Subject: Robot arm for our automated bars

Hello,

We install automated bars in hotels, airports and event halls. We run them ourselves and pay for every repair. We need a six-axis bartending robot arm that works with a cocktail shaker. It fills the shaker under the dispensers, shakes, and strains the drink into a glass. We will take 1,000 a year.

The arm must reach 1,101 mm from its first axis to the wrist centre and carry 10 kg, shaker included. The load's centre can lie 100 mm beyond the tool face and 60 mm off the last axis. We want 300° of slew, 200°/s on the first three axes, 250°/s at the wrist and ±0.1 mm repeatability. The shaker holds half a litre and must not leak when shaken at 2 g. Everything the drink touches must come off for washing with hand tools.

The arm bolts to our pedestal, 130 mm below the counter top: four M10 on a 170 mm square, and two 8 mm pins at x 62, y −92 and x −62, y 92 from the first axis (x forward, y left). We cut the counter opening to your drawing. You cover it, within 650 × 450 mm. The tool face follows ISO 9409-1-31.5-7-M5. Our cabinet under the counter holds the controller and supplies servo power, 24 V and air at 6 bar.

Drinks and rinsing water will hit the arm, so we ask for IP54. Two people carry it in: 65 kg at most, all included. Motors, gears, seals, cables and hoses must be replaceable without scrapping the parts around them, and the arm must find its zero again afterwards with a simple gauge.

We know you as a machine builder with your own foundry, and that your boring head stops at 100 mm.

Regards,
Bar operations

**Design reasoning**

The load case that sizes everything is the arm stretched level with 10 kg at the tool. I split the reach into a 25 mm shoulder offset, a 560 mm upper arm and a forearm of 515 mm with a 35 mm elbow offset: 25 + 560 + √(515² + 35²) = 1,101 mm. The flange lies 80 mm further and the load's centre another 100 mm, so the payload acts 1,255 mm from the shoulder axis, A2. That is 10 × 9.81 × 1.255 = 123 N m. I estimate 14 kg for the upper arm, 7 for the elbow and 6 for forearm and wrist; with the valves they add about 130 N m. A2 must therefore hold about 255 N m all day.

**Gears that don't rattle when it shakes**

Shaking reverses the load several times a second. A planetary gear with 3 arcminutes of play would move the flange by 0.0009 × 1,156 = 1 mm at each reversal, ten times the tolerance. I choose strain wave reducers, each with its own crossed roller output bearing.

On A2, a size 25 unit averages 140 N m and fails. Size 32 averages 281 N m, and a 3 N m motor through 120:1 at 80% gives 288. The joint is therefore rated at 281, with about a tenth in hand. Its 3.2 N m brake holds 384 N m at the joint. The elbow, A3, needs about 93 N m, and size 25 with a 1.3 N m motor gives 124.

With the wrist bent square, the load acts 190 mm from A4 and A5: 18.6 N m, against 28 and 27. A6 sees 10 × 9.81 × 0.06 = 5.9 N m against 7.7. A1 lifts no weight and only has to turn the inertia. About 25 kg m² stretched, under a peak of 304 N m, reaches 300°/s in 0.43 s.

**Forks at shoulder and elbow**

I could hang the upper arm on one side of the column. Then most of A1's 304 N m would tilt a single bearing, and the load would run off centre. I put the arm's 120 mm hub between two ears 124 mm apart instead. The reducer on the left locates the joint. A thin 100 × 116 mm bearing on the right backs it up; its journal has 0.05 mm of play and 0.5 mm of end float, so the two don't fight. Its 92 mm passage lets the cables through. The motor lies inside the hub. The elbow repeats the scheme with the same bearing.

The wrist can't follow. Its motor is 72 mm long and its reducer 27 mm, but the fork is only 69 mm wide inside. Both wrist motors lie crosswise in the forearm and drive 1:1 belts, one on each side. A6 continues through a cross shaft and mitre gears.

**Castings and the 100 mm boring head**

At 1,000 a year, permanent moulds pay. Base, column, elbow housing, side piece, forearm, wrist head and shoulder cover are gravity die cast in A356, with sand cores where needed, then milled. The 705 mm upper arm is sand cast. At its waist, about 110 × 99 mm with 6 mm walls, even A2's peak of 459 N m gives under 10 MPa, so stiffness and casting set the wall. A welded box would need seams all along the change from that waist to the 158 mm hub.

Several seats exceed our boring head. Those of 112, 115, 116 and 150 mm each get a cutter of their own and a gauged trial cut; the column's 104, 114 and 124 mm bores are milled. This is another reason to use one support bearing twice.

Adapters, output plates and shafts are turned. The smaller covers are moulded in PC-ABS, and flat gaskets are die cut.

**A shaker that closes itself**

A gripper with a loose shaker would need a capping station and extra moves for every drink. I fix the shaker to the flange and give it two hinged lids, a sealing cap and a strainer, each with its own air cylinder. With both open it fills, with the cap shut it shakes, and with the strainer shut it pours.

A cylinder acting straight down on the lid would stand in the way of filling. Mine stand behind the vessel and work a slotted lever. A 20 mm bore at 6 bar pushes 188 N. At the closed end the roller moves 24 mm per radian, so the lid gets 188 × 24 / 72 = 63 N, of which I expect about 45 N after friction. Cap and drink weigh about 0.9 kg. Upside down at 2 g they pull with 0.9 × 9.81 × 3 = 26 N.

The spun vessel holds about 590 ml and hangs by its rim. One screw below frees it and two free each lid; the silicone seals pull off.

**Cables through joints that turn**

One braided harness runs inside, through guide tubes that keep it off the spinning shafts of A1 and A4. A1's 170° spreads over 346 mm and A4's 185° over 366 mm, about 500° a metre. The castings give no more length. The wrist has no room left for the shaker's four air tubes and two sensor cables, so they run outside in a 13.4 mm hose. It passes an open fork on the stem, so that A6 can wind it up.

**Under and over the counter**

The base stands on the pedestal with its connectors facing backwards, below the counter top. A2's peak torque alone loads a pair of foot bolts with 459 / 0.17 = 2.7 kN. The sideways push at the shoulder adds to that, but even twice as much, 5.4 kN on two bolts, is easy for M10: in class 8.8 each has a proof load of about 34 kN. Once the arm is bolted down, a cover that closes in under the column can't be lowered over it, so the plinth comes in two halves. They slide in under the column and are joined by a screwed catch at each end.

**Building and repairing it**

We build upwards: A1 drive into the base, then column, upper arm, elbow, forearm, wrist and shaker, with the harness threaded on as the arm grows. The A2 and A3 drives slide in from the left, behind round caps. The wrist belts lie under two screwed covers. A1 to A5 each have a sprung, pointed pin that feels a V-notch in the neighbouring link; A6 has two marks for a blade. That is the simple gauge.

**Check against the brief**

- Reach: met, 1,101 mm.
- Payload: met on continuous torque at every axis but A2. There it isn't shown: about 255 of 281 N m leaves 9% on estimated masses, so the links must be weighed. Gear life at full load is to be worked out from the bars' duty and then tested, since the loads on A2, A3, A5 and A6 exceed what their reducers are rated at for steady running at 2,000 rpm (178, 87, 16 and 5.4 N m).
- Slew: met, 340° against 300°.
- Speed: met, 225°/s against 200 at the slowest of the first three axes and 311°/s against 250 at the slowest of the wrist.
- Repeatability: to be tested.
- IP54: missed so far. Lip seals, O-rings and gaskets close the joints, but the base's open 5 mm drains admit the 1 mm wire that IP5X keeps out. They need filter plugs, and the arm must then be tested.
- Shaker: volume met, about 590 ml against 500. Tightness at 2 g: to be tested.
- Washing: met for vessel, lids and seals, five screws; missed for the strainer's lever. It lies 7 mm over the sieve, where the drink wets it, and the pressed hinge and clevis pins that hold it must give way to ones that hand tools release.
- Pedestal and tool face: met, with four M10 holes on a 170 mm square, pin holes at 62, −92 and −62, 92, the foot 130 mm down, and seven M5 on 31.5 mm.
- Counter cover: met, 566 × 380 mm over catches and lips, within 650 × 450. The opening itself still has to be drawn.
- Mass: not shown, 59 of 65 kg by estimate; the first arm must be weighed.
- Zeroing: met, though A1's pin lies under the plinth and A5's under the right wrist cover.
- Replaceable parts: met for motors, gears, seals and harness; missed for the hose. Its ends are potted to keep drink out, so the valve carrier and the elbow on the shaker are renewed with it. Before release, screwed glands with rubber inserts must replace the potting at both ends; carrier and elbow may have to grow for them. Both are about 20 mm wide there, which leaves (20 − 13.4) / 2 = 3.3 mm round the hose for thread and nut. That room, and an insert that seals four tubes and two cables, are still to be worked out.

Some weak spots stay open. With the full 10 kg, the controller must keep the forearm under 20 rad/s². The A4 bearing then sees an estimated 149 of the 187 N m it may bear. The hard stops catch an overrun at set-up speed, but not the ½ × 25 × 5.24² = 340 J or so of the stretched arm at A1's full speed. There the controller's limits and brakes must act, and after a crash the stop is renewed. A stop that breaks could let the arm swing into someone, so before release the cabinet needs a safety-rated monitor of position and speed on A1 to A3, which cuts the drives in time for the brakes. The resolver board in the base, from which it gets both, must be safety-rated too. Both needs are missed so far. I still have to work out how the board checks its own readings and sends them so that no error passes unseen, and how far the arm runs on before the brakes close. The buyer has to agree to the monitor in the cabinet. The model doesn't have these changes yet: it still has the open drains, the strainer lever's pressed pins, the potted hose ends and a resolver board that isn't safety-rated, and it lacks the monitor. From full speed A1's brake takes about 340 / (3.2 × 80) = 1.3 rad, or 76°, so the controller slows the arm over at least the last 76° before each end of its travel. A4 and A6 have no hard stops, so only the controller's limits keep the harness and the hose from being overwound. The monitor must watch these two axes as well. At the end of A3's travel the harness bends tighter than I like, so it is a wear part, and changing it means working through the first four joints. Before release, its bend and twist must be compared with the cables' limits and its life tested; if they fall short, A3's travel must shrink or the elbow's passage grow. The plugs over the A1 and A4 output screws need fresh sealant each time they come off.

design.py (build123d, millimetres) builds the pieces and their assembly, and ends with product, the parts list, where each made piece names the folder of its shop programs. Its other words: bodies: what moves as one, the first standing still; joins: how the copies of a body hold; joints: a tree, each at 0 in the pose drawn; loops: pins that close a linkage; couples: gears, screws, belts and cables; order: each copy with the way it comes from, and how far; show: about six seconds of the product at work; stands: false if it is held, hung or bolted down; mounted: what a wall, door or bench holds; yearly: how many are made in a year; spec: the ratings, loads, sizes and flows of such a product; drives: what moves each axis; tools: tool points with their payload; harnesses: wires and cables with their ends, holds and runs, cut to length. Part 1 of 5:

FILE: design.py
"""Six-axis bartending arm: 1,101 mm reach, 10 kg, sunk into a counter, with a two-lid shaker.

The foot is bolted to a pedestal at z = 0, under the counter; the plinth's lip lies on the counter top, 130 higher.
The arm's left side (+y) carries the reducers, its right side the cables.
"""
import math
from collections import namedtuple
from functools import cache

from build123d import *


# ---------------------------------------------------------------- axes
FOOT_Z = -130  # heights of base, plinth and column count from the counter top; the foot stands under it
SHOULDER_X, SHOULDER_Z = 25, FOOT_Z + 400
UPPER_ARM, ELBOW_OFFSET, FOREARM, WRIST = 560, 35, 515, 80
POSE = {"A1": 0, "A2": -141, "A3": 141, "A4": 0, "A5": -28, "A6": 0}
RANGE = {"A1": (-170, 170), "A2": (-190, 45), "A3": (-120, 156), "A4": (-185, 185), "A5": (-120, 120), "A6": (-350, 350)}
SPEED = {"A1": 300, "A2": 225, "A3": 225, "A4": 381, "A5": 311, "A6": 492}
OVERRUN = {2: 1, 3: 1, 5: 2}  # degrees from a software limit to its buffer

# ---------------------------------------------------------------- skins
# Rows: place along the link, right and left side, low and high side, fullness (ROUND is an ellipse, 1 nearly square).
ROUND, DRAFT = 0.55, 2
ARM_ROWS = ((0, -57, 57, -76, 77, 1), (65, -58, 56, -61, 77, 0.98), (146, -58, 52, -40, 73, 0.95), (225, -61, 49, -31, 68, 0.95), (310, -68, 55, -31, 64, 0.95),
            (400, -84, 76, -43, 64, 0.97), (480, -91, 93, -59, 65, 1), (UPPER_ARM, -91, 97, -66, 66, 1))
ELBOW_ROWS = ((-52, -48, 48, -20, 35, 0.95), (-36, -50, 50, -36, 64, 0.92), (-10, -51, 51, -50, 83, 0.88), (28, -51, 51, -50, 90, 0.8), (62, -51, 51, -34, 89, 0.7),
              (92, -52, 52, -20, 87, 0.58), (117, -52, 52, -17, 87, ROUND))
FOREARM_ROWS = ((118, -52, 52, -52, 52, ROUND), (135, -52, 52, -52, 52, 0.58), (180, -54, 54, -52, 52, 0.76), (270, -57, 57, -52, 52, 0.86), (360, -60, 60, -50, 50, 0.94),
                (440, -60, 60, -46, 46, 0.98), (FOREARM, -60, 60, -43, 43, 1))
# The column's sections fan forward from its foot to the shoulder: x and z of the front, x and z of the back, half the width, fullness.
COLUMN_FOOT, EAR_R, EAR_LEAN = 97, 80, 40
EAR_CHORD = EAR_R * math.cos(math.radians(EAR_LEAN)), EAR_R * math.sin(math.radians(EAR_LEAN))
COLUMN_ROWS = ((102, COLUMN_FOOT, -102, COLUMN_FOOT, 102, ROUND), (102, 123, -102, 130, 102, ROUND), (93, 147, -102, 168, 102, 0.57), (80, 169, -101, 210, 102, 0.66),
               (76, 189, -90, 253, 107, 0.8), (78, 206, -66, 290, 113, 0.94),
               (SHOULDER_X + EAR_CHORD[0], SHOULDER_Z - EAR_CHORD[1], SHOULDER_X - EAR_CHORD[0], SHOULDER_Z + EAR_CHORD[1], 115, 1))
# Cover outlines, and the rings of their domes: share of the height, inset from the rim.
EAR_OUTLINE = ((-61, 121), (-65, 168), (-71, 221), (-60, 280), (-29, 328), (25, 348), (80, 325), (103, 270), (89, 218), (69, 178), (68, 148), (71, 121))
EAR_DOME = ((0, 0), (0.35, 3), (0.65, 11), (0.85, 25), (0.95, 42), (1, 60))
EAR_DOME_LOW, EAR_DOME_RISE = 27, 0.22  # height at the lower edge, and its growth upward
OVAL_OUTLINE = ((623, 0), (604, 45), (558, 63), (495, 61), (449, 46), (431, 15), (450, -23), (499, -53), (558, -63), (604, -45))
OVAL_DOME = ((0, 0), (0.28, 1.5), (0.55, 7), (0.8, 19), (0.95, 35), (1, 48))
OVAL_HEIGHT, OVAL_STOP, OVAL_RIM = 14, 6, 3.5
BOX_ROWS = ((165, 35, 91), (215, 37, 104), (270, 38, 114), (330, 39, 120), (358, 39, 121))  # place, half the width, top

# ---------------------------------------------------------------- bought units
PITCH = {3: 0.5, 4: 0.7, 5: 0.8, 6: 1, 8: 1.25, 16: 1.5}
CLEAR = {3: 3.4, 4: 4.5, 5: 5.5, 6: 6.6, 8: 9, 10: 11}
CAP_HEAD = {3: 5.5, 4: 7, 5: 8.5, 6: 10, 8: 13}  # ISO 4762
BUTTON_HEAD = {3: 5.7, 4: 7.6, 5: 9.5, 6: 10.5, 8: 14}  # ISO 7380
COUNTERBORE = {3: 6, 4: 8, 5: 9.5, 6: 11, 8: 14}
HEX_KEY = {3: 2, 4: 2.5, 5: 3, 6: 4, 8: 5}
CLINCH_HOLE = 5.4  # for self-clinching nuts M4
LEAD_IN, PILOT, PLAY, FINGER_D = 0.5, 2, 0.04, 7
PIN_TIGHT = 0.02  # stop, hinge, clevis and cross pins are held by their press fit alone: their holes are reamed this much under size
GASKET = 1  # flat gaskets are drawn as cut; their screws squeeze them by a fifth
WALL, MOULD_DRAFT, CORE_DRAFT, SHUT_OFF = 2.5, 1, 0.55, 4  # of the mouldings; long cores have less draft, and faces where steel shuts on steel more
COVER_FOAM, COVER_GAP = 3, 2  # the elbow cover and the valve box stand on stops round their screws, and squeeze soft closed-cell foam by a third

# Strain wave reducers with a crossed roller output. Torques: at 2000 rpm, the largest average, and the peak for starting and stopping.
# Cup units are gear sets in housings made to order: sizes 32 and 25 have the long high-torque cup, 17 and 14 the short one. z = 0 is the input face.
# Dish: how far the wave generator is hollowed over its shaft's inner bearing. Pins: the circle of two dowels in the output.
Cup = namedtuple("Cup", "size ratio rated average peak od high long pcd n m out_d out_pcd out_n out_m teeth wide shaft end_m o_ring grams dish pins", defaults=(0, 0))
CUP_32 = Cup(32, 120, 178, 281, 459, 112, 48, 57, 102, 12, 5, 84, 55, 8, 8, 81, 14, 14, 5, 85, 2700)
CUP_25 = Cup(25, 120, 87, 140, 217, 88, 38, 46, 79, 12, 4, 66, 42, 8, 6, 63, 10, 11, 4, 67, 1300)
CUP_17 = Cup(17, 100, 16, 27, 37, 60, 21, 27, 54, 8, 3, 46, 36, 8, 4, 43, 6, 6, 3, 45, 400, dish=8)
CUP_14 = Cup(14, 100, 5.4, 7.7, 19, 54, 21, 26, 47, 6, 3, 36, 14, 6, 3, 35, 6, 6, 3, 37, 300, pins=25)
# Hollow units: z = 0 is the seat of the flange.
Hollow = namedtuple("Hollow", "size ratio rated average peak od flange pcd m body below out_z in_z bore shaft out_d out_pcd out_n out_m in_d in_pcd in_m teeth grams")
HOLLOW_32 = Hollow(32, 80, 118, 167, 304, 147, 11, 132, 5, 115, 32.5, 25, -39.5, 36, 44, 97, 72, 12, 5, 54, 45, 4, 81, 4360)
HOLLOW_20 = Hollow(20, 80, 34, 47, 74, 95, 8, 84, 3, 74, 25.5, 19, -31.5, 21, 26, 62, 46, 8, 4, 34, 27.5, 3, 51, 1340)
HOLLOW_SCREWS, INPUT_SCREWS, OUTPUT_PROUD = 12, 6, 4
# Oldham couplings drive the hollow units: an acetal ring slides in a slot of the hub and, crosswise, in a slot of the motor's shaft.
COUPLING_WEB, COUPLING_WALL, COUPLING_FIT = 4, {HOLLOW_32: 6, HOLLOW_20: 3}, 0.02
OLDHAM_THICK, OLDHAM_FLOAT, TENON_WIDE, TENON_HIGH, TENON_PLAY = 4, 0.5, 8, 3.5, 0.16
# Cup units are centred on a spigot in their bore; their O-ring lies outside it, in a groove of the input face.
CUP_SPIGOT, CUP_PLAY, CUP_GEAR, CUP_GLAND = 3.5, 0.02, 4, 2
EFFICIENCY = 0.8  # from motor to joint
# Many-pole servo motors with a wide rotor, a slim brake and a resolver, made to order; their air gaps carry 16 kPa at most.
# Holds: the brake's torque. z = 0 is the mounting face, the shaft points to +z. Sockets: place and way out, power first.
Motor = namedtuple("Motor", "watts torque amps rpm holds side corner long brake_d brake_l tail_d tail_l shaft out bore pilot pcd m flange sockets way grams")
MOTOR_1 = Motor(1000, 2.4, 5, 4000, 3.2, 88, 88, 42, 84, 18, 66, 14, 54, 6.5, 36, 70, 100, 5, 112, ((50, 9, -51), (50, -9, -51)), (1, 0, 0), 2450)
MOTOR_2 = Motor(1400, 3, 5.5, 4500, 3.2, 90, 90, 50, 72, 19, 44, 16, 14, 26, 0, 50, 66, 5, 0, ((41, 7, -58), (41, -7, -58)), (1, 0, 0), 2400)
MOTOR_3 = Motor(610, 1.3, 2.8, 4500, 1.3, 68, 68, 50, 56, 17, 38, 14, 11, 21, 0, 36, 50, 4, 0, ((32, 7, -57), (32, -7, -57)), (1, 0, 0), 1250)
MOTOR_4 = Motor(240, 0.45, 1.3, 5100, 0.6, 62, 62, 26, 60, 14, 58, 12, 34, 6.5, 21, 42, 52, 3, 0, ((0, 21, -59), (21, 0, -59)), (0, 0, -1), 750)
MOTOR_5 = Motor(200, 0.36, 1.1, 8500, 0.3, 40, 46, 42, 38, 17, 28, 13, 6, 14, 0, 22, 34, 3, 0, ((19, 13, -50), (19, 13, -63)), (1, 0, 0), 520)
MOTOR_FLANGE = 8
SUPPORT_BEARING, HEAD_BEARING, SHAFT_BEARING = (100, 116, 8), (40, 52, 7), (6, 13, 5)  # bore, outside, width
# Outer rings are pressed against a shoulder. The journals slide in the inner rings and stand FLOAT short of them, so that each joint is located by its reducer alone.
SUPPORT_SEAT, SUPPORT_JOURNAL, FLOAT = SUPPORT_BEARING[1] - 0.04, SUPPORT_BEARING[0] - 0.05, 0.5
HEAD_SEAT, HEAD_JOURNAL, SHAFT_SEAT = HEAD_BEARING[1] - 0.02, HEAD_BEARING[0] - 0.03, SHAFT_BEARING[1] - 0.01
SPIGOT_PLAY = 0.12  # in the large milled bores of the ears
SEALS = {1: (130, 150, 8), 2: (112, 124, 6), 3: (88, 100, 6), 4: (92, 99, 4), 5: (60, 68, 4), 6: (40, 54, 4)}  # slim seals, moulded to order
CORD, THIN_CORD = 1.5, 1  # O-rings
# Zeroing: the pointed, sprung pin of each cartridge feels the root of a V-notch in the next link, at A2 = -90 and at 0 on the other axes; the flanks lift it out again.
# On A6 a blade is laid into two marks in line.
GAUGE_REACH, GAUGE_GAP, GAUGE_THREAD, GAUGE_SEAT, GAUGE_POINT = {1: 27, 2: 11.5, 3: 11.5, 4: 6, 5: 11.5}, 0.5, 5, 11, 60
NOTCH_V, NOTCH_DEEP, NOTCH_LONG, NOTCH_CUTTER, NOTCH_R = 120, 1.2, 4, 8, {2: 66, 3: 67, 5: 31.5}
A5_NOTCH_ANGLE, A6_MARK, A6_MARK_DEEP, A6_MARK_ANGLE = 185, (7, 2.6), 1.5, 247.5
BELT_PITCH, BELT_WIDE, PULLEY_TEETH, PULLEY_LONG = 3, 6, 24, 9  # HTD 3M
BELT_SPAN = {5: 81, 6: 123}
PULLEY_R = PULLEY_TEETH * BELT_PITCH / (2 * math.pi)
MITRE_MODULE, MITRE_TEETH, MITRE_BACK, MITRE_HUB, MITRE_BORE, MITRE_SCREW = 0.8, 20, 16, 12, 5, 13
FLAT, SHAFT_PLAY = 0.5, 0.03  # the small shafts: depth of their flats, and how far they are under size

# ---------------------------------------------------------------- plinth
PLINTH_X, PLINTH_LONG, PLINTH_WIDE, PLINTH_HIGH, PLINTH_SHEET = -70, 540, 356, 95, 2
PLINTH_STRAIGHT = PLINTH_LONG - PLINTH_WIDE
LIP_SECTION, LIP_ANGLE = ((0, 0), (12, 0), (12, 2), (2, 14), (0, 14)), 83
CATCH_WIDE, CATCH_HIGH, CATCH_THICK, CATCH_SCREW_Z, CATCH_SCREW_ANGLE = 42, 32, 13, 14, 3.2
PLINTH_FOAM, PLINTH_FOAM_WIDE = 3, 12
PLINTH_LEDGE = PLINTH_HIGH - PLINTH_SHEET - PLINTH_FOAM

# ---------------------------------------------------------------- base, under the plinth
FOOT, FOOT_THICK, FOOT_HOLES = 210, 18, 170
BASE_D, BASE_ROOM_D, BASE_TOP, DECK, BASE_DRAFT = 196, 180, 96, 25, 1.2
A1_SEAT, COLLAR_D, COLUMN_ROOM_D = 61, 176, 208
TAIL_X, TAIL_WIDE, TAIL_TOP, TAIL_ROOF = -187, 136, 103, 18  # the connector box, whose top stands above the plinth
PANEL_Z, PANEL_SIZE, PANEL_WINDOW, PANEL_THICK = -19, (116, 168), (92, 146), 3
PANEL_SCREWS = [(u, v) for u in (-52, 52) for v in (-76, 0, 76)] + [(0, -79), (0, 79)]
MOTOR_SOCKET_V, MOTOR_SOCKET_FLANGE, MOTOR_SOCKET_CUT, MOTOR_SOCKET_HOLES = -49, (93, 43), (66, 35), (83, 32)  # heavy-duty housing, size 10 B
ROUND_SOCKETS = {"data": (31, -14), "tool": (7, -14), "air": (-15, -14), "earth": (-35, -8)}
LOCK_WASHER, RING_LUG = 0.5, 1  # thicknesses on the earth stud
SOCKET_THREAD = {"data": 16, "tool": 16, "air": 12}
BOARD_V, BOARD_SIZE, BOARD_HOLES, BOARD_THICK, STANDOFF = 35, (84, 68), (76, 60), 1.6, 20
BOARD_SOCKETS = {**{k + 1: (22 * (k % 3 - 1), 30 if k < 3 else -30) for k in range(6)}, 7: (-38, -11)}  # middle of the resolver plugs, and pin 1 of the data plug
FLOOR_RECESS, FLOOR_THICK, FLOOR_POST, FLOOR_DRAIN, DRAIN_D = 5, 2, (-64, 0), (-165, 0), 5
FLOOR_SCREWS = [(x, y) for x in (72, -72, -165) for y in (-70, 70)]
STOP_X, BUFFER_D, BUFFER_HIGH, POST_D, POST_COLLAR = -124, 26, 25, 16, 5

# ---------------------------------------------------------------- column and shoulder
EAR_INSIDE, LEFT_EAR, RIGHT_EAR = 62, 100, -74
FORK_FLOOR = 166  # its flat middle; behind it lies a ramp, and in front it flares down to the stop lug, both 3 clear of the arm at its stops
FORK_RAMP, FORK_FLARE = ((-130, 161), (-58, 174), (-48, FORK_FLOOR)), ((46, FORK_FLOOR), (88, 140), (132, 107))
COLUMN_FLOOR, COLUMN_WALL, COLUMN_BORE, COLUMN_HATCH, LEDGE = 100, 9, 48, 84, 120
COLUMN_DECK = 110  # top of the floor round the screws' well
COLUMN_WINDOW = (-6, 163, 72, 50)  # middle and size
LUG_LOW, LUG_PLAN = 105, ((126, 7), (119, 7), (111, 12), (106, 22), (95, 39), (70, 60))  # half of the stop lug as seen from above: it sweeps into the column's wall
COLUMN_PLUG_D, COLUMN_PLUG_SCREWS, PLUG_THICK = 90, ((0, -50), (0, 50)), 2
PLUG_BEAD, PLUG_LAND = (2, 0.6), 1  # both plugs lie on as-cast faces; inside a land at the rim, a groove of this width and depth takes a bead of sealant
COLUMN_SPIGOT, TRACK_TIGHT, TRACK_LEAD = 122, 0.09, (1.5, 4.5)  # the seal's track is shrunk on the spigot; depth and length of its lead-in
RECESS_X, RECESS_Z, RECESS_SIZE, RECESS_FLOOR = -3, 152, (52, 26), 96  # the oval in the left side
ARM_RECESSES = ((130, 50.5, 14), (456, 82.5, 4))  # middle of the floor of the like ovals in the upper arm
COVER_WALL = 4
COVER_SCREWS = ((-44, 131, 20), (-54, 180, 25), (-59, 229, 35), (-47, 277, 40), (-16, 322, 50), (42, 332, 50), (86, 292, 40), (83, 235, 35), (57, 182, 25), (36, 131, 20))  # x, z, length
COVER_RECESS, COVER_RECESS_WAYS = 13, (270, 185, 180, 160, 130, 80, 20, 335, 340, 270)  # each screw's recess runs out to the edge
ARM_PLUGS = ((95, 50, 56), (485, 82, 42))  # two screws that blank the threads for a cable bracket
HUB_D, HUB_SIDE, ARM_WALL = 158, 60, 6
PLATE_RIM, PLATE_SPIGOT, CAP_RIM, CAP_BEVEL, CAP_HIGH = 7, {2: 9, 3: 8}, 2.5, 4, 7
CAP_D, PLATE_PCD, PLATE_SCREWS = {2: 134, 3: 110}, {2: 123, 3: 99}, {2: 16, 3: 12}
ADAPTER, ADAPTER_GRIP = {2: 8, 3: 7}, 4
SLEEVE_BORE, SLEEVE_FLANGE, SLEEVE_PCD = 92, 120, 112
# The stops bear the drive's peak torque and a run-on at jogging speed; their buffers are renewed after a harder blow.
A2_BUFFER, A2_BUFFER_SEATS = (25, 10), ((-73.7, 164.6, -7.5), (76.3, 139.5, 33.5))  # diameter and height; x, z and lean in the fork's floor
A3_STOP_R, A3_STOP_ANGLE, A3_PIN, A3_PIN_SEAT, A3_GROOVE, A3_BUFFER_ARC, A3_BUFFER_GIVE = 56.5, 150, (10, 35), 23, (10.6, 12), 22, 2
A5_BUFFER, A5_BUFFER_AT = (15, 30, 3), 44.5  # size, and place along the slope of the fork's root

# ---------------------------------------------------------------- elbow
FORK_INSIDE, FORK_ROOT, ELBOW_EAR, OVAL_FACE, HORN = 54, 420, 84, -93, 445
SEAM, SEAM_R, SEAM_GAP, SIDE_RECESS = 297, 118, 0.5, 22  # the side piece ends in an arc; its screws sit in round counterbores
SIDE_SCREWS = ((335, -12, 6), (335, 45, 6), (424, -25, 21), (424, 46, 21))  # x, z, grip
# The side piece is centred by its own journal in the support bearing; one dowel in a short slot only lines it up with the arm.
SIDE_DOWEL, SIDE_SLOT, SIDE_WINDOW = (322, 16), (9, 6.04), (388, 12, 72, 40)
OVAL_SCREWS = ((613, 18), (600, -39), (539, -56), (481, -38), (438, 17), (495, 54), (561, 56))
BARREL_D, BARREL_ROOM, BARREL_SIDE, ELBOW_WALL = 134, 116, 53, 6
A3_GROOVE_FLOOR, A3_BUFFER_WALL = 10, 13  # the drive's peak presses a buffer with 30 MPa, which bends this wall with 90
A4_FACE, A4_SEAT, A4_MOTOR, A4_SPIGOT, A4_TRACK, A4_GAUGE_X = ELBOW_ROWS[-1][0], 163.5, 110, 66, 7, 156
FOREARM_SWEEP = ((55, 85), (55, 125), (61, 150), (65.5, 270))  # radius that the turning forearm needs, and distance from the elbow

# ---------------------------------------------------------------- forearm and wrist
SKIRT_BORE, WEB, WEB_BORE, FOREARM_WALL, DRIVER_HOLE = 96, 8, 32, 5, 55
PAD, HATCH = 43, (272, 140, 44)  # the valve box's seat; middle and size of the opening in it
BOX_SCREWS = ((189, 26, 45), (348, 28, 60))  # x, y, length
CARRIER_SCREWS = [(x, y) for x in (232, 312) for y in (-28, 28)]
VALVE_X, VALVE_SIZE, CARRIER_THICK = 282, (56, 38, 36), 4
SIDE_FLAT, SIDE_START, SIDE_INSIDE, WRIST_GAP, WRIST_COVER_GRIP = 45, 360, 35, 1.5, 4.5
WRIST_GASKET, WRIST_STOP = 2, 6  # the wrist covers stand on stops round their screws, which keep them off the pulleys
WRIST_SCREWS = [(x, s * z) for x, z in ((366, 37), (442, 35)) for s in (-1, 1)]
NOSE_SCREWS = ((0, 32), (32, 0), (0, -32))
DISC_D, DISC_THICK, DISC_PCD, JOURNAL_D, A5_BOSS = 74, 5, 66.5, 54, 17
MOTOR_DROP = {5: 0, 6: -11}  # the A6 motor lies low, so that the A5 leads pass over it
MOTOR_X = {k: FOREARM - math.sqrt(BELT_SPAN[k] ** 2 - MOTOR_DROP[k] ** 2) for k in (5, 6)}
MOTOR_PLATE, MOTOR_PLATE_SCREWS, TENSION = (44, 59, 3), (28, 51), 3
HEAD_D, HEAD_SIDE, SNOUT_D, SNOUT, HEAD_WEB, HEAD_ROOM, A6_SEAT, A6_NOSE = 76, 33, 65, 71, 7, 46, 42.5, 19
WRIST_FORK, ROOT_LEAN = 34.5, RANGE["A5"][1] + OVERRUN[5] - 90  # at its stops the snout lies flat on a slope of the fork's root
ROOT_APEX = FOREARM - (SNOUT_D / 2 + A5_BUFFER[2]) / math.cos(math.radians(ROOT_LEAN))
WRIST_ROOT = ((ROOT_APEX - 60 * math.tan(math.radians(ROOT_LEAN)), 60), (ROOT_APEX, 0))
FLANGE_D, FLANGE_PCD, FLANGE_BORE, FLANGE_DEEP = 40, 31.5, 20, 6  # ISO 9409-1-31.5-7-M5
FLANGE_PIN_ANGLE = 22.5  # of the two dowels to the reducer
FLANGE_SKIRT = 3  # it reaches over the reducer's output, which centres it, and is the track of the lip seal

# ---------------------------------------------------------------- earth screws, each with a toothed washer on a machined spot that is left bare
COLUMN_EARTH, ARM_EARTH, FOREARM_EARTH, EARTH_BOSS = (SHOULDER_X, 200), (359, 25), 348, 14
ELBOW_EARTH = (42, 125, -36)  # radius, angle and y
EARTH_LUGS = {"column": (250, 195), "upper arm": (-65, -10), "elbow": (20, 70), "forearm": (180,)}  # the ways of the ring lugs, the arriving wire's first

# ---------------------------------------------------------------- shaker: z = 0 is its underside, the origin on the vessel's axis
# The stem's spigot goes into its block with retaining compound, up to the shoulder, and a cross pin locks it
STEM_D, STEM_FLANGE, STEM_LONG, STEM_SPIGOT, STEM_IN, STEM_PIN = 20, 6, 66, 16, 12, 7
STEM_END = (-103, 99)  # where the stem meets its block
BLOCK_WIDE, BLOCK_SCREWS = 40, [(y, z) for y in (-14, 14) for z in (94, 112)]
SLEEVE_D, HOLDER_FOOT, HOLDER_STEP, HOLDER_DECK, HOLDER_TOP = 94, 14, 80, 120, 140  # the hinge housings stand on the step
HOLDER_ROOM, CYLINDER_SEAT = 73, 97
VESSEL_D, VESSEL_WALL, VESSEL_DEEP, VESSEL_RIM = 84, 0.8, 112, 92
# The spun vessel hangs by its rim alone, in a wide seat, and a thick O-ring centres and grips it. A washer on its stud, clear of the foot, keeps it from falling out.
VESSEL_STUD, VESSEL_PLAY, VESSEL_CORD, VESSEL_GLAND, VESSEL_WASHER, VESSEL_LIFT = (6, 20), 1.2, 3, 3.8, (4.3, 12, 1), 0.8
GLAND_D, GLAND_LEAD, GLAND_LEAD_ANGLE = VESSEL_D + 1.6 * VESSEL_CORD, 1.5, 20  # lead-in to ISO 3601-2
LID_ANGLE, HINGE_R, HINGE_Z, CRANK, LOBE_R = {"cap": 145, "strainer": 215}, 72, 145, 12, 19
LOBE = Vector(HINGE_R + CRANK, 0).rotate(Axis.Z, LID_ANGLE["cap"])
HOLDER_BACK = LOBE.X - LOBE_R
FOOT_SCREWS = ((-38, 43), (-38, -43), (-83, 0))
LID_D, LID_HIGH, LID_GAP, LID_FLANGE, LID_SCREWS, LID_OPEN = 89, 20, 2.2, 4, ((-7, 0), (7, 0)), {"cap": 90, "strainer": 0}
LEVER_THICK, LEVER_WIDE, LEVER_DEEP, LEVER_SHOULDER = 8, 24, 10, -19  # the broad arm narrows to a blade that runs in the housing
PIN_D, CLEVIS_D, ROLLER_D, CRANK_END = 4, 14, 8, 20.5
CYLINDER_D, CYLINDER_BORE, CYLINDER_LONG, CYLINDER_PCD, CYLINDER_NOSE, ROD_OUT, CLEVIS_FORK = 29, 20, 56, 24, 3, 4, 24
CYLINDER_PUSH, CYLINDER_PULL = 188, 158  # at 6 bar
SPARE_STROKE = 2  # left in the cylinder when its lid is shut, so that the air presses the seal
STROKE = 2 * CRANK + SPARE_STROKE
HINGE_PIN, CYLINDER_SCREWS = 32, ((0, -CYLINDER_PCD / 2), (0, CYLINDER_PCD / 2))
HOUSING_FRONT, HOUSING_TOP, HOUSING_CORNER, HOUSING_ROUND, HOUSING_GAP = -10, 17, 7, 14, 0.3
HOUSING_SCREWS = ((-4.5, -13), (-4.5, 13))  # from inside the holder
CLAMP_SIZE, CLAMP_PAD, CLAMP_CAP, CLAMP_GAP, CLAMP_SCREWS = (30, 50), 64, 11, 1, ((0, -18), (0, 18))  # the white clamp at the wrist
HOSE_D, HOSE_BOX_Z, HOSE_WRIST_Y, HOSE_STEM, HOSE_HOLE_X = 13.4, 76, 88, (30, 30), -62
GUIDE_SIZE, GUIDE_FOOT, GUIDE_SEAT, GUIDE_TOP, GUIDE_FORK, GUIDE_SCREW = (38, 26), 8.5, 12.5, 44, 16, 15  # the white clamp on the stem's left side


# ---------------------------------------------------------------- sculpted bodies
def quarters(x, y0, y1, z0, z1, full):
    """A section across x in four curves. They lean in by the draft from the parting, y = 0."""
    mid, curves = (z0 + z1) / 2, []
    for y, z, way in ((y1, z1, -1), (y0, z1, 1), (y0, z0, -1), (y1, z0, 1)):
        lean = math.copysign(full * y * math.tan(math.radians(DRAFT)), z - mid)
        curves.append(Edge.make_bezier(*[(x, 0, z), (x, full * y, z - lean), (x, y, mid + full * (z - mid)), (x, y, mid)][::way]))
    return curves


def even(rows, level_end, count=15):
    """Rows at even steps, on curves through the given ones that never overshoot them."""
    rates = [[(v - u) / (b[0] - a[0]) for u, v in zip(a, b)] for a, b in zip(rows, rows[1:])]
    slopes = [rates[0], *([2 * p * q / (p + q) if p * q > 0 else 0 for p, q in zip(a, b)] for a, b in zip(rates, rates[1:])), [1, 0, 0, 0, 0, 0] if level_end else rates[-1]]
    out = []
    for i in range(count - 1):
        x = rows[0][0] + i * (rows[-1][0] - rows[0][0]) / (count - 1)
        k = max(j for j in range(len(rates)) if rows[j][0] <= x)
        h = rows[k + 1][0] - rows[k][0]
        t = (x - rows[k][0]) / h
        out.append([(1 + 2 * t) * (1 - t) ** 2 * a + t * (1 - t) ** 2 * h * p + t * t * (3 - 2 * t) * b + t * t * (t - 1) * h * q
                    for a, b, p, q in zip(rows[k], rows[k + 1], slopes[k], slopes[k + 1])])
    return [*out, rows[-1]]


@cache
def body(rows, wall=0, barrel=False):
    """A smooth solid through the rows, or the room inside its wall. With barrel, the last row is turned about y to close the end."""
    rows = [(x, y0 + wall, y1 - wall, z0 + wall, z1 - wall, full) for x, y0, y1, z0, z1, full in rows]
    beam = Solid.make_loft([Wire(quarters(*row)) for row in even(rows, barrel)])
    return round_end(beam, rows[-1]) if barrel else beam


def round_end(beam, row, place=Location()):
    """Closes a beam by turning its last row about y."""
    x, y0, y1, z0, z1, _ = row
    mid = (z0 + z1) / 2
    half = Face(Wire([*quarters(*row)[:2], Edge.make_line((x, y0, mid), (x, y1, mid))]))
    end = place * Solid.revolve(half, 180, Axis((x, 0, mid), (0, 1, 0)))
    return Solid(Shell([f for f in [*beam.faces(), *end.faces()] if abs(Plane(place).to_local_coords(f.center()).X - x) > 0.01])).fix()


@cache
def column_body(wall=0):
    """The column before its fork is cut, or the room inside its wall."""
    sections = []
    for _, x0, z0, x1, z1, half, full in even([(k, *row) for k, row in enumerate(COLUMN_ROWS)], False, 13):
        r = math.hypot(x1 - x0, z1 - z0) / 2 - wall
        place = Pos((x0 + x1) / 2, 0, (z0 + z1) / 2) * Rot(0, math.degrees(math.atan2(x1 - x0, z1 - z0)), 0)
        row = (0, wall - half, half - wall, -r, r, full)
        sections.append(place * Wire(quarters(*row)))
    beam = Solid.make_loft(sections)
    return beam if wall else round_end(beam, row, place)


def ear_ring(y, inset=0, share=0, wall=0):
    """The shoulder cover's outline on y, drawn in by inset and lifted by a share of the dome's height."""
    low, high = EAR_OUTLINE[0][1], max(z for _, z in EAR_OUTLINE)
    back, front = min(x for x, _ in EAR_OUTLINE), max(x for x, _ in EAR_OUTLINE)
    points = []
    for x, z in EAR_OUTLINE:
        up = (z - low) / (high - low)
        spine, z = SHOULDER_X * up, low + wall + share + up * (high - low - inset - wall - share)
        points.append((spine + (x - spine) * (1 - 2.2 * inset / (front - back)), y - share * (EAR_DOME_LOW - wall + EAR_DOME_RISE * (z - low)), z))
    return Wire([Edge.make_spline(points, parameters=list(range(len(points)))), Edge.make_line(points[-1], points[0])])


def oval_ring(y, inset=0):
    """The elbow cover's outline on y, drawn in by inset."""
    xs, zs = zip(*OVAL_OUTLINE)
    middle, long = (max(xs) + min(xs)) / 2, (max(xs) - min(xs)) / 2
    points = [(middle + (x - middle) * (1 - inset / long), y, z * (1 - inset / max(zs))) for x, z in OVAL_OUTLINE]
    return Wire([Edge.make_spline(points, periodic=True, parameters=list(range(len(points) + 1)))])


# ---------------------------------------------------------------- work planes, whose z points out of the material, and patterns
def left(y, x=0, z=0):
    return Plane((x, y, z), x_dir=(1, 0, 0), z_dir=(0, 1, 0))


def right(y, x=0, z=0):
    return Plane((x, y, z), x_dir=(1, 0, 0), z_dir=(0, -1, 0))


def top(z, x=0, y=0):
    return Plane((x, y, z), x_dir=(1, 0, 0), z_dir=(0, 0, 1))


def bottom(z, x=0, y=0):
    return Plane((x, y, z), x_dir=(1, 0, 0), z_dir=(0, 0, -1))


def front(x, y=0, z=0):
    return Plane((x, y, z), x_dir=(0, 1, 0), z_dir=(1, 0, 0))


def rear(x, y=0, z=0):
    return Plane((x, y, z), x_dir=(0, -1, 0), z_dir=(-1, 0, 0))


CENTRE = ((0, 0),)


def polar(r, angle):
    return r * math.cos(math.radians(angle)), r * math.sin(math.radians(angle))


def ring(pcd, n, start=None):
    """A bolt circle; the holes straddle the x axis unless a start is given."""
    return [polar(pcd / 2, (180 / n if start is None else start) + k * 360 / n) for k in range(n)]


def corners(size, middle=(0, 0)):
    return [(middle[0] + a * size[0] / 2, middle[1] + b * size[1] / 2) for a, b in ((1, 1), (-1, 1), (-1, -1), (1, -1))]


def rod(plane, d, low, high):
    return Solid.make_cylinder(d / 2, high - low, plane.offset(low))


def rise(high, draft=MOULD_DRAFT):
    return high * math.tan(math.radians(draft))


def peg(plane, d, high, draft=MOULD_DRAFT):
    """A moulded boss or recess, d across on the plane, that widens by its draft."""
    return Solid.make_cone(d / 2, d / 2 + rise(high, draft), high, plane)


def rib(plane, size, high, draft=MOULD_DRAFT):
    """A moulded rib of that size on the plane, which widens by its draft."""
    return Solid.make_loft([Wire.make_rect(*(v + 2 * rise(h, draft) for v in size), plane.offset(h)) for h in (0, high)], ruled=True)


def slab(x=(-999, 999), y=(-999, 999), z=(-999, 999)):
    return Solid.make_box(x[1] - x[0], y[1] - y[0], z[1] - z[0], Plane((x[0], y[0], z[0])))


def prism(points, y0, y1):
    """An outline in x and z, from y0 to y1."""
    return Solid.extrude(Face(Wire.make_polygon([(x, y0, z) for x, z in points])), (0, y1 - y0, 0))


def barrel(d, side):
    """A hub about y, with draft toward both faces."""
    r = d / 2 - side * math.tan(math.radians(1))
    return Solid.revolve(Face(Wire.make_polygon([(0, -side, 0), (r, -side, 0), (d / 2, 0, 0), (r, side, 0), (0, side, 0)])), 360, Axis.Y)


def tie_bar(x, y, z):
    """A bar across a hollow link, with a finger along x to which the harness is tied."""
    return rod(left(0, x - 18, z), FINGER_D + 2, -75, 75) + rod(front(x, y, z), FINGER_D, -18, 10)


def oblong(size, r, middle=(0, 0)):
    with BuildSketch() as outline:
        with Locations(middle):
            RectangleRounded(*size[:2], r)
    return outline.sketch


def eased(profile, size=0.4):
    """A turned section (radius, z; counter-clockwise) with a lead-in chamfer on every square outside corner."""
    out = []
    for a, b, c in zip([profile[-1], *profile], profile, [*profile[1:], profile[0]]):
        u, v = Vector(b) - Vector(a), Vector(c) - Vector(b)
        if b[0] > 0 and u.normalized().cross(v.normalized()).Z > 0.99 and min(u.length, v.length) > 2.4 * size:
            out += [tuple(p)[:2] for p in (Vector(b) - u.normalized() * size, Vector(b) + v.normalized() * size)]
        else:
            out.append(b)
    return out


def section(profile):
    """The half section of a round piece, ready to revolve about z."""
    return Face(Wire.make_polygon([(r, 0, z) for r, z in profile]))


def band(inner, outer, low, high):
    return [(inner / 2, low), (outer / 2, low), (outer / 2, high), (inner / 2, high)]


# ---------------------------------------------------------------- machined features; the programs are written from the same lists
Seat = namedtuple("Seat", "name plane d depth fit points", defaults=(False, CENTRE))  # round and flat-bottomed; a fit has a lead-in
Pocket = namedtuple("Pocket", "name plane outline depth")
Notch = namedtuple("Notch", "name plane")  # a V along the plane's x, by which an axis is zeroed
Holes = namedtuple("Holes", "name plane points d depth kind through", defaults=("drill", True))  # drill, sink, ream or tap


def tapped(name, plane, points, m, depth, through=False):
    return Holes(name, plane, points, m, depth, "tap", through)


def hole_profile(f):
    r = f.d / 2
    if isinstance(f, Seat):
        mouth = [(r + LEAD_IN, 0), (r, -LEAD_IN)] if f.fit else [(r, 0)]
    elif f.kind == "sink":  # ISO 10642
        head = 1.12 * next(m for m in CLEAR if CLEAR[m] == f.d)
        mouth = [(head, 0), (r, r - head)]
    else:
        mouth = [(r, 0)]
    floor = [(r, -f.depth)]
    if isinstance(f, Holes) and f.kind == "tap" and not f.through:
        floor += [(r - PITCH[f.d] / 2, -f.depth), (r - PITCH[f.d] / 2, -f.depth - 2 * PITCH[f.d])]
    if isinstance(f, Holes) and f.kind == "ream" and not f.through:
        floor += [(r - 0.1, -f.depth), (r - 0.1, -f.depth - 0.6)]
    return [(0, 0), *mouth, *floor, (0, floor[-1][1])]


@cache
def notch_cutter():
    """What a pointed cutter sweeps along a notch."""
    r, half = NOTCH_CUTTER / 2, NOTCH_LONG / 2
    high = r / math.tan(math.radians(NOTCH_V / 2)) - NOTCH_DEEP
    with BuildPart(mode=Mode.PRIVATE) as cutter:
        extrude(Face(Wire.make_polygon([(0, 0, -NOTCH_DEEP), (0, r, high), (0, -r, high)])), amount=half, both=True)
        for s in (-1, 1):
            revolve(Face(Wire.make_polygon([(s * half, 0, -NOTCH_DEEP), (s * half, -s * r, high), (s * half, 0, high)])), Axis((s * half, 0, 0), (0, 0, 1)), 180)
    return cutter.part


def machine(features):
    """Cuts the features from the piece that is being built."""
    cutters = []
    for f in features:
        if isinstance(f, Pocket):
            cutters.append(Solid.extrude(f.plane * f.outline.face(), -f.plane.z_dir * f.depth))
        elif isinstance(f, Notch):
            cutters.append(f.plane.location * notch_cutter())
        else:
            cutters += [f.plane.location * Pos(*p) * Solid.revolve(section(hole_profile(f)), 360, Axis.Z) for p in f.points]
    add(cutters, mode=Mode.SUBTRACT)


def face_notch(plane, r, angle):
    return Notch("zeroing notch", Plane(plane.location * Rot(0, 0, angle) * Pos(r, 0)))


def rim_mark(d, deep):
    """One of the two slots by which A6 is zeroed."""
    return Rot(0, 0, A6_MARK_ANGLE) * oblong(A6_MARK, 0.42 * A6_MARK[1], ((d + A6_MARK[0]) / 2 - deep, 0))


def dowel_slots(plane, points, d, depth):
    """Short radial slots: their dowels carry the torque, and leave the centring to the pilot."""
    return [Pocket("dowel slot", plane, Pos(x, y) * Rot(0, 0, math.degrees(math.atan2(y, x))) * oblong((d + 1, d + PLAY), 1.2), depth) for x, y in points]


def open_recess(name, seat, place, wide, angle, high):
    """A screw's recess, round at one end, that runs out of the piece at the other."""
    return Pocket(name, seat.offset(high), Pos(*place) * Rot(0, 0, angle) * oblong((2.4 * wide, wide), wide / 2 - 0.1, (0.7 * wide, 0)), high)


def oval_recess(floor, deep):
    with BuildSketch() as oval:
        Ellipse(RECESS_SIZE[0] / 2, RECESS_SIZE[1] / 2)
    return [Pocket("oval recess", floor.offset(deep), oval.sketch, deep), Seat("holes in the recess", floor, 3, 2, points=((-13, 0), (13, 0)))]


# ================================================================ bought parts
@cache
def make_screw(norm, m, length):
    r, tip = m / 2, 0.12 * m
    if norm == "ISO4762":
        head = [(r, 0), (CAP_HEAD[m] / 2, 0), (CAP_HEAD[m] / 2, 0.9 * m), (0.45 * CAP_HEAD[m], m)]
    elif norm == "ISO7380":
        head = [(r, 0), (BUTTON_HEAD[m] / 2, 0), (BUTTON_HEAD[m] / 2, 0.08 * m), (0.42 * BUTTON_HEAD[m], 0.3 * m), (0.45 * m, 0.55 * m)]
    elif norm == "ISO10642":
        head = [(r, -0.62 * m), (1.12 * m, 0)]
    else:
        head = [(r, 0)]
    with BuildPart() as screw:
        revolve(section([(0, -length), (r - tip, -length), (r, tip - length), *head, (0, head[-1][1])]))
        with BuildSketch(top(head[-1][1])):
            RegularPolygon(HEX_KEY[m] / 2 * {"ISO4762": 1.25, "ISO4026": 0.75}.get(norm, 1), 6, major_radius=False)
        extrude(amount=-0.4 * m, mode=Mode.SUBTRACT)
    return screw.part


@cache
def make_dowel(d, length):
    with BuildPart() as dowel:
        revolve(section(eased(band(0, d, 0, length))))
    return dowel.part


@cache
def make_bearing_ring(size, outer):
    bore, od, wide = size
    race = (bore + od) / 2
    with BuildPart() as race_ring:
        revolve(section(eased(band(race - 1.2, od, 0, wide) if outer else band(bore, race - 1.3, 0, wide), 0.2)))
        if size is SUPPORT_BEARING:  # the row of balls, which keeps the inner ring in the outer one
            play = 0 if outer else 0.05
            revolve(section(band(race - 3.4 - 2 * play, race, wide / 3 - play, 2 * wide / 3 + play)), mode=Mode.ADD if outer else Mode.SUBTRACT)
    return race_ring.part


@cache
def make_lip_seal(axis):
    shaft, od, wide = SEALS[axis]
    r, case = shaft / 2, od / 2
    with BuildPart() as seal:
        revolve(section([(r + 1, 0), (case, 0), (case, wide), (case - 1.2, wide), (case - 1.2, 1.2), (r + 1.8, 1.2), (r + 1, wide - 0.5), (r, wide - 0.5), (r, wide - 1.2)]))
    return seal.part


@cache
def make_o_ring(bore, cord=CORD):
    with BuildPart() as o_ring:
        Torus((bore + cord) / 2, cord / 2)
    return o_ring.part


def drive_outline(d, play=0):
    """A shaft's section: with a flat up to 6, with a parallel key above."""
    with BuildSketch() as outline:
        Circle((d + play) / 2)
        with Locations((d / 2 + play / 2, 0)):
            if d <= 6:
                Rectangle(2 * FLAT, d, mode=Mode.SUBTRACT)
            else:
                Rectangle(3, 4 + play)
    return outline.sketch


def shaft_end(u):
    """How far the input shaft reaches into a cup unit."""
    return PILOT + (u.dish + 5 if u.dish else 2 + u.wide)


@cache
def make_cup_housing(u):
    r, groove, deep, step = u.teeth / 2, u.o_ring / 2, 0.8 * CORD, CUP_GEAR + u.wide + 1
    with BuildPart() as housing:  # circular spline and the outer ring of the crossed roller bearing
        revolve(section(eased([(r, 0), (u.od / 2, 0), (u.od / 2, u.high), (u.out_d / 2 + 0.1, u.high), (u.out_d / 2 + 0.1, step), (r, step)], 0.3)))
        revolve(section(band(2 * groove, 2 * (groove + CUP_GLAND), 0, deep)), mode=Mode.SUBTRACT)
        machine([Holes("screws", top(u.high), ring(u.pcd, u.n), CLEAR[u.m], u.high)])
    return housing.part


def cup_threads(u):
    return [Holes("output", top(u.long), ring(u.out_pcd, u.out_n), u.out_m, 1.5 * u.out_m + 1, "tap")]


@cache
def make_cup_output(u):
    r, floor, hole = u.teeth / 2 - 0.1, u.long - 1.5 * u.out_m - 3, CAP_HEAD[u.end_m] / 2 + 0.5
    with BuildPart() as output:  # flexspline and output flange; the fine teeth are drawn smooth
        revolve(section([(r - 0.6, CUP_GEAR), (r, CUP_GEAR), (r, floor), (u.out_d / 2, floor), (u.out_d / 2, u.long - 0.4), (u.out_d / 2 - 0.4, u.long), (hole, u.long), (hole, floor), (r - 0.6, floor)]))
        machine(cup_threads(u))
        if u.pins:
            machine([Holes("dowels", top(u.long), ring(u.pins, 2, FLANGE_PIN_ANGLE - 180 / u.out_n), 3, 5, "ream", False)])
    return output.part


@cache
def make_wave_generator(u):
    r, hub, end = u.teeth / 2 - 0.8, u.shaft / 2, shaft_end(u) + 2.5
    step = A5_BOSS / 2 + 1 if u.dish else hub + 1
    with BuildPart() as cam:
        revolve(section([(0, PILOT + u.dish), (step, PILOT + u.dish), (step, CUP_GEAR), (r, CUP_GEAR), (r, CUP_GEAR + u.wide), (step + 3, CUP_GEAR + u.wide), (step + 3, end), (0, end)]))
        extrude(drive_outline(u.shaft), amount=shaft_end(u), mode=Mode.SUBTRACT)
        Hole(CLEAR[u.end_m] / 2)
    return cam.part


def hollow_threads(u):
    """Tapped holes of a hollow unit's housing, output and input."""
    return ([Holes("adapter", bottom(-u.below), ring(MOTOR_1.pcd, 4), MOTOR_1.m, 10, "tap")] if u is HOLLOW_32 else [],
            [Holes("output", top(u.out_z), ring(u.out_pcd, u.out_n), u.out_m, 1.5 * u.out_m + 1, "tap")],
            [Holes("input", bottom(u.in_z), ring(u.in_pcd, INPUT_SCREWS), u.in_m, 5.5, "tap")])


@cache
def make_hollow_housing(u):
    r, high, inner, teeth = u.body / 2, u.out_z - OUTPUT_PROUD, u.shaft / 2 + 0.1, u.teeth / 2
    with BuildPart() as housing:
        revolve(section(eased([(u.in_d / 2 + 10, -u.below), (r, -u.below), (r, 0), (u.od / 2, 0), (u.od / 2, u.flange), (r, u.flange), (r, high), (u.out_d / 2 + 0.1, high),
                               (u.out_d / 2 + 0.1, 2), (teeth, 2), (teeth, 8 - u.below), (inner, 8 - u.below), (inner, 2.5 - u.below), (u.in_d / 2 + 10, 2.5 - u.below)])))
        machine([Holes("screws", top(u.flange), ring(u.pcd, HOLLOW_SCREWS), CLEAR[u.m], u.flange), *hollow_threads(u)[0]])
    return housing.part


@cache
def make_hollow_output(u):
    with BuildPart() as output:  # output flange and flexspline; the fine teeth are drawn smooth
        revolve(section(eased(band(u.shaft + 0.2, u.out_d, 2.1, u.out_z))))
        revolve(section(band(u.teeth - 1.4, u.teeth - 0.2, 8.5 - u.below, 2.1)))
        machine(hollow_threads(u)[1])
    return output.part


@cache
def make_hollow_input(u):
    with BuildPart() as shaft:
        revolve(section(eased([(u.bore / 2, u.in_z), (u.in_d / 2, u.in_z), (u.in_d / 2, 2.4 - u.below), (u.shaft / 2, 2.4 - u.below), (u.shaft / 2, u.out_z - 1), (u.bore / 2, u.out_z - 1)])))
        revolve(section(band(u.shaft - 2, u.teeth - 1.6, 8.1 - u.below, 8 + u.teeth / 6 - u.below)))  # cam and its thin bearing
        machine(hollow_threads(u)[2])
    return shaft.part


def motor_threads(m):
    """Tapped holes in a motor's face and in the end of its shaft."""
    end = {u.shaft: u.end_m for u in (CUP_32, CUP_25)}.get(m.shaft)
    return ([] if m.flange else [Holes("face", top(0), ring(m.pcd, 4), m.m, 2 * m.m, "tap")], [Holes("shaft end", top(m.out), CENTRE, end, 12, "tap")] if end else [])


def stack(m):
    """Outside, bore and both ends of a motor's stator."""
    return m.side - 4, round(0.72 * (m.side - 4)), 3 - m.long, -2 * m.m - 1

@cache
def make_motor_housing(m):
    od, _, low, high = stack(m)
    with BuildPart() as housing:
        with BuildSketch():
            Circle(m.corner / 2)
            if m.side < m.corner:
                Rectangle(m.side, m.side, mode=Mode.INTERSECT)
        extrude(amount=-m.long)
        add(rod(top(0), m.pilot, 0, PILOT))
        if m.flange:
            add(rod(top(0), m.flange, -MOTOR_FLANGE, 0))
            machine([Holes("screws", top(0), ring(m.pcd, 4), CLEAR[m.m], MOTOR_FLANGE)])
        add(rod(top(0), od, low, high), mode=Mode.SUBTRACT)
        Hole(m.shaft / 2 + 0.05)
        machine(motor_threads(m)[0])
    return housing.part


@cache
def make_motor_stator(m):
    od, bore, low, high = stack(m)
    with BuildPart() as stator:
        revolve(section(eased(band(bore, od, low, high), 1.5)))
    return stator.part


@cache
def make_motor_rotor(m):
    _, bore, low, high = stack(m)
    with BuildPart() as rotor:
        add(rod(top(0), m.shaft, 3 - m.long - m.brake_l - m.tail_l, PILOT + 1))
        add(rod(top(0), bore - 1.2, low + 0.3, high - 0.3))  # magnets
        add(rod(top(-m.long), m.brake_d - 9, -4, -1))  # brake disc
        if m.bore:  # a hollow shaft ends in the coupling's slot
            add(rod(top(0), m.shaft, 0, m.out))
            add(slab((-TENON_WIDE / 2, TENON_WIDE / 2), z=(m.out - TENON_HIGH, m.out)), mode=Mode.SUBTRACT)
            Hole(m.bore / 2)
        else:
            extrude(top(PILOT + 1) * drive_outline(m.shaft), amount=m.out - PILOT - 1)
        machine(motor_threads(m)[1])
    return rotor.part


@cache
def make_motor_brake(m):
    with BuildPart() as brake:
        add(rod(top(-m.long), m.brake_d, -m.brake_l, 0))
        if m.way[0]:  # sockets
            add([slab((0, x), (y - 6.5, y + 6.5), (z - 5, z + 5)) for x, y, z in m.sockets])
            add(rod(top(-m.long - m.brake_l), m.tail_d, -m.tail_l, 0), mode=Mode.SUBTRACT)
        add(rod(top(-m.long), m.brake_d - 8, -4.2, 0), mode=Mode.SUBTRACT)
        Hole(m.shaft / 2 + 0.5)
    return brake.part


@cache
def make_motor_resolver(m):
    face = top(-m.long - m.brake_l)
    with BuildPart() as resolver:
        add(rod(face, m.tail_d, -m.tail_l, 0))
        chamfer(resolver.edges().sort_by(Axis.Z)[0], 2)
        if m.way[2]:  # sockets
            add([slab((x - 5.5, x + 5.5), (y - 6.5, y + 6.5), (z, z + 9)) for x, y, z in m.sockets])
        add(rod(face, m.shaft + 1, 2 - m.tail_l, 0), mode=Mode.SUBTRACT)
        if m.bore:
            add(rod(face, m.bore, -m.tail_l, 0), mode=Mode.SUBTRACT)
    return resolver.part


@cache
def make_pulley():
    tips = PULLEY_R - 0.38
    with BuildPart() as pulley:
        with BuildSketch(top(2)):
            Circle(tips)
            with PolarLocations(tips - 0.3, PULLEY_TEETH):
                Circle(1, mode=Mode.SUBTRACT)
        extrude(amount=PULLEY_LONG - 2)
        revolve(section([(0, 0), (4, 0), (4, 1), (tips + 2, 1), (tips + 2, 2), (0, 2)]))
        Hole(SHAFT_BEARING[0] / 2)
        machine(PULLEY_THREAD)
    return pulley.part


@cache
def make_belt(axis):
    span, land = BELT_SPAN[axis], PULLEY_R - 0.38
    teeth = [Location((k * BELT_PITCH, s * land), 90 * s) for k in range(1, span // BELT_PITCH) for s in (-1, 1)]
    teeth += [Pos(x, 0) * Rot(0, 0, start + k * 360 / PULLEY_TEETH) * Pos(land, 0) for x, start in ((0, 90), (span, -90)) for k in range(PULLEY_TEETH // 2 + 1)]
    with BuildPart() as belt:
        with BuildSketch():
            with Locations((span / 2, 0)):
                SlotCenterToCenter(span, 2 * PULLEY_R + 1.6)
                SlotCenterToCenter(span, 2 * land, mode=Mode.SUBTRACT)
            with Locations(*teeth):
                Polygon((0.3, -0.9), (0.3, 0.9), (-1.1, 0.45), (-1.1, -0.45), align=None)
        extrude(amount=BELT_WIDE)
    return belt.part


@cache
def make_mitre_gear():
    """The cone's apex is the origin."""
    r = MITRE_MODULE * MITRE_TEETH / 2
    flank = ((-1.6, 0.88), (-0.6, 0.87), (0, 0.73), (0.5, 0.54), (1, 0.3))  # height over the pitch cone and half thickness, in modules
    heel = [Vector(r + h * MITRE_MODULE / math.sqrt(2), s * t * MITRE_MODULE, r - h * MITRE_MODULE / math.sqrt(2)) for s in (1, -1) for h, t in flank[::s]]
    root, toe = 1.25 * MITRE_MODULE / math.sqrt(2), 0.68
    with BuildPart() as gear:
        revolve(section([(0, toe * (r + root)), (toe * (r - root), toe * (r + root)), (r - root, r + root), (MITRE_HUB / 2, 2 * r - MITRE_HUB / 2), (MITRE_HUB / 2, MITRE_BACK), (0, MITRE_BACK)]))
        with PolarLocations(0, MITRE_TEETH):
            add(Solid.make_loft([Wire.make_polygon([p * k for p in heel]) for k in (toe + 0.01, 0.99)], ruled=True))
        Hole(MITRE_BORE / 2)
        machine(MITRE_THREAD)
    return gear.part


PULLEY_THREAD = [Holes("set screw", front(PULLEY_R, 0, 5.5), CENTRE, 3, PULLEY_R - 2, "tap")]
MITRE_THREAD = [Holes("set screw", front(MITRE_HUB / 2, 0, MITRE_SCREW), CENTRE, 3, MITRE_HUB / 2 - 1.5, "tap")]
TIE_MOUNT_THREAD = [Holes("foot", bottom(0), CENTRE, 3, 5, "tap")]
STANDOFF_THREADS = [Holes("through", top(STANDOFF), CENTRE, 3, STANDOFF, "tap")]
CYLINDER_THREADS = [Holes("face", top(0), ring(CYLINDER_PCD, 2, angle), 3, 9, "tap") for angle in LID_ANGLE.values()]
VALVE_THREADS = [Holes("foot", bottom(0), ((-22, 0), (22, 0)), 3, 8, "tap")]
VALVE_PORTS = [(-VALVE_SIZE[0] / 2 - 6, y, 25) for y in (-12, -4, 4, 12)]
VALVE_EXHAUST, SILENCER = (-VALVE_SIZE[0] / 2 - 6, 0, 6), (8, 22)
CYLINDER_PORTS = ((18, 4.5, -50), (18, -4.5, -50), (17, 0, -38))  # two air ports and the socket of the end switches


def make_tie_mount():
    with BuildPart() as mount:
        extrude(oblong((20, 9), 2), amount=10)
        add(slab((-4, 4), z=(5, 8)), mode=Mode.SUBTRACT)
        machine(TIE_MOUNT_THREAD)
    return mount.part


@cache
def make_standoff():
    with BuildPart() as standoff:
        with BuildSketch():
            RegularPolygon(2.75, 6, major_radius=False)
        extrude(amount=STANDOFF)
        machine(STANDOFF_THREADS)
    return standoff.part


@cache
def make_cartridge(reach):
    """Its pin stands drawn back, just clear of the next link."""
    with BuildPart() as cartridge:
        revolve(section(eased([(0, -GAUGE_THREAD), (3, -GAUGE_THREAD), (3, 0), (5, 0), (5, 3), (4, 3), (4, 6), (0, 6)])))
        revolve(section([(0, -reach), (0.1, -reach), (1.5, 1.4 / math.tan(math.radians(GAUGE_POINT / 2)) - reach), (1.5, 0), (0, 0)]))
    return cartridge.part


@cache
def make_a2_buffer():
    d, high = A2_BUFFER
    with BuildPart() as buffer:
        revolve(section(eased([(0, -10), (3, -10), (3, 0), (d / 2, 0), (d / 2, high), (0, high)], 0.6)))
    return buffer.part


VESSEL_STUD_THREAD = [Holes("end", top(VESSEL_STUD[1]), CENTRE, 4, 9, "tap")]


def make_vessel_stud():
    with BuildPart() as stud:
        add(rod(top(0), VESSEL_STUD[0], 0, VESSEL_STUD[1]))
        machine(VESSEL_STUD_THREAD)
    return stud.part


def make_buffer():
    with BuildPart() as buffer:
        revolve(section(eased(band(POST_D, BUFFER_D, 0, BUFFER_HIGH), 1.5)))
    return buffer.part


def make_motor_socket():
    with BuildPart() as socket:
        extrude(oblong(MOTOR_SOCKET_FLANGE, 4), amount=4)
        extrude(oblong((73, 43), 4), amount=28)
        extrude(oblong((64, 34), 3), amount=-16)
        machine([Pocket("mouth", top(28), oblong((66, 36), 2), 14), Holes("screws", top(4), corners(MOTOR_SOCKET_HOLES), CLEAR[4], 4)])
    return socket.part


@cache
def make_round_socket(thread, nose):
    """A panel socket or air inlet that passes through the connector plate."""
    with BuildPart() as socket:
        with BuildSketch():
            RegularPolygon(thread / 2 + 1, 6, major_radius=False)
        extrude(amount=4)
        add([rod(top(0), thread, -14, 0), rod(top(0), nose, 4, 14)])
        machine([Seat("mouth", top(14), nose - 4, 8)])
    return socket.part


@cache
def make_nut(thread, flats, thick):
    with BuildPart() as nut:
        with BuildSketch():
            RegularPolygon(flats / 2, 6, major_radius=False)
            Circle(thread / 2, mode=Mode.SUBTRACT)
        extrude(amount=thick)
    return nut.part


@cache
def make_clinch_nut():
    with BuildPart() as nut:
        revolve(section([(2, -0.9), (CLINCH_HOLE / 2, -0.9), (CLINCH_HOLE / 2, 0), (3.95, 0), (3.95, 2), (2, 2)]))
    return nut.part


@cache
def make_insert():
    with BuildPart() as insert:
        revolve(section(band(3, 4, -6, 0)))
    return insert.part


def make_lock_washer():
    with BuildPart() as washer:
        with BuildSketch():
            Circle(4)
            Circle(2.15, mode=Mode.SUBTRACT)
            with PolarLocations(4, 8):
                Rectangle(1.8, 0.8, mode=Mode.SUBTRACT)
        extrude(amount=LOCK_WASHER)
    return washer.part


def make_valve_block():
    long, wide, high = VALVE_SIZE
    with BuildPart() as block:
        extrude(oblong((long, wide), 2), amount=high - 6)
        with Locations(*[(0, y, high - 3) for y in (-8, 8)]):  # one valve for each lid
            Box(long - 4, 14, 6)
        add([rod(rear(*p), 7, -6, 0) for p in (*VALVE_PORTS, VALVE_EXHAUST)])
        add([rod(bottom(0, 0, -9), 9, 0, 8), slab((-9, 9), (5, 12), (-8, 0))])  # air inlet and signal socket
        machine(VALVE_THREADS)
    return block.part


def make_silencer():
    d, long = SILENCER
    with BuildPart() as silencer:
        revolve(section(eased(band(0, d, -long, 0))))
    return silencer.part


@cache
def make_ring(bore, od, long):
    """A washer, a spacer or a roller."""
    with BuildPart() as plain:
        revolve(section(band(bore, od, 0, long)))
    return plain.part


@cache
def make_cylinder_barrel():
    with BuildPart() as cylinder:
        add(rod(top(0), CYLINDER_D, -CYLINDER_LONG, 0))
        add(rod(top(0), CLEVIS_D + 0.9, 0, CYLINDER_NOSE))  # pilot, which holds the rod's wiper
        add([rod(front(*port), 8, -8, 0) for port in CYLINDER_PORTS[:2]])
        add(slab((12, CYLINDER_PORTS[2][0]), (-3, 3), (-44, -14)))  # end switches
        add([rod(top(0), CYLINDER_BORE, -46, -10), rod(top(0), 8.1, -10, CYLINDER_NOSE)], mode=Mode.SUBTRACT)
        machine(CYLINDER_THREADS)
    return cylinder.part


@cache
def make_cylinder_rod():
    with BuildPart() as piston:
        revolve(section([(0, -46), (CYLINDER_BORE / 2 - 0.05, -46), (CYLINDER_BORE / 2 - 0.05, -10 - STROKE), (4, -10 - STROKE), (4, ROD_OUT), (2.5, ROD_OUT), (2.5, ROD_OUT + 7), (0, ROD_OUT + 7)]))
    return piston.part


# ================================================================ plinth
# Two halves slide in under the column once the arm is bolted down. Their seam runs from catch to catch
def catch_screw(angle, out=0):
    """Where a screw enters a round end of the plinth, about that end's centre."""
    return Rot(0, 0, angle) * front(PLINTH_WIDE / 2 + out, 0, CATCH_SCREW_Z).location


WALL_HOLES = [Holes("clinch nut", Plane(Pos(s * PLINTH_STRAIGHT / 2, 0, 0) * catch_screw(s * (90 - CATCH_SCREW_ANGLE) - 90)), CENTRE, CLINCH_HOLE, PLINTH_SHEET + 1) for s in (1, -1)]
CATCH_SEATS = [Plane(Pos(-PLINTH_WIDE / 2, 0, 0) * catch_screw(s * CATCH_SCREW_ANGLE, CATCH_THICK - 4)) for s in (1, -1)]


@cache
def make_plinth_wall():
    with BuildPart() as wall:
        with BuildSketch():
            SlotOverall(PLINTH_LONG, PLINTH_WIDE)
            SlotOverall(PLINTH_LONG - 2 * PLINTH_SHEET, PLINTH_WIDE - 2 * PLINTH_SHEET, mode=Mode.SUBTRACT)
        extrude(amount=PLINTH_HIGH)
        split(bisect_by=right(0))
        machine(WALL_HOLES)
    return wall.part


def plinth_opening(collar_gap, box_gap):
    """The outline of the base's collar and connector box, with gaps round them."""
    with BuildSketch() as opening:
        with Locations((-PLINTH_X, 0)):
            Circle(COLLAR_D / 2 + collar_gap)
        add(oblong((2 * box_gap - TAIL_X, TAIL_WIDE + 2 * box_gap), 9 + box_gap, (TAIL_X / 2 - PLINTH_X, 0)))
    return opening.sketch
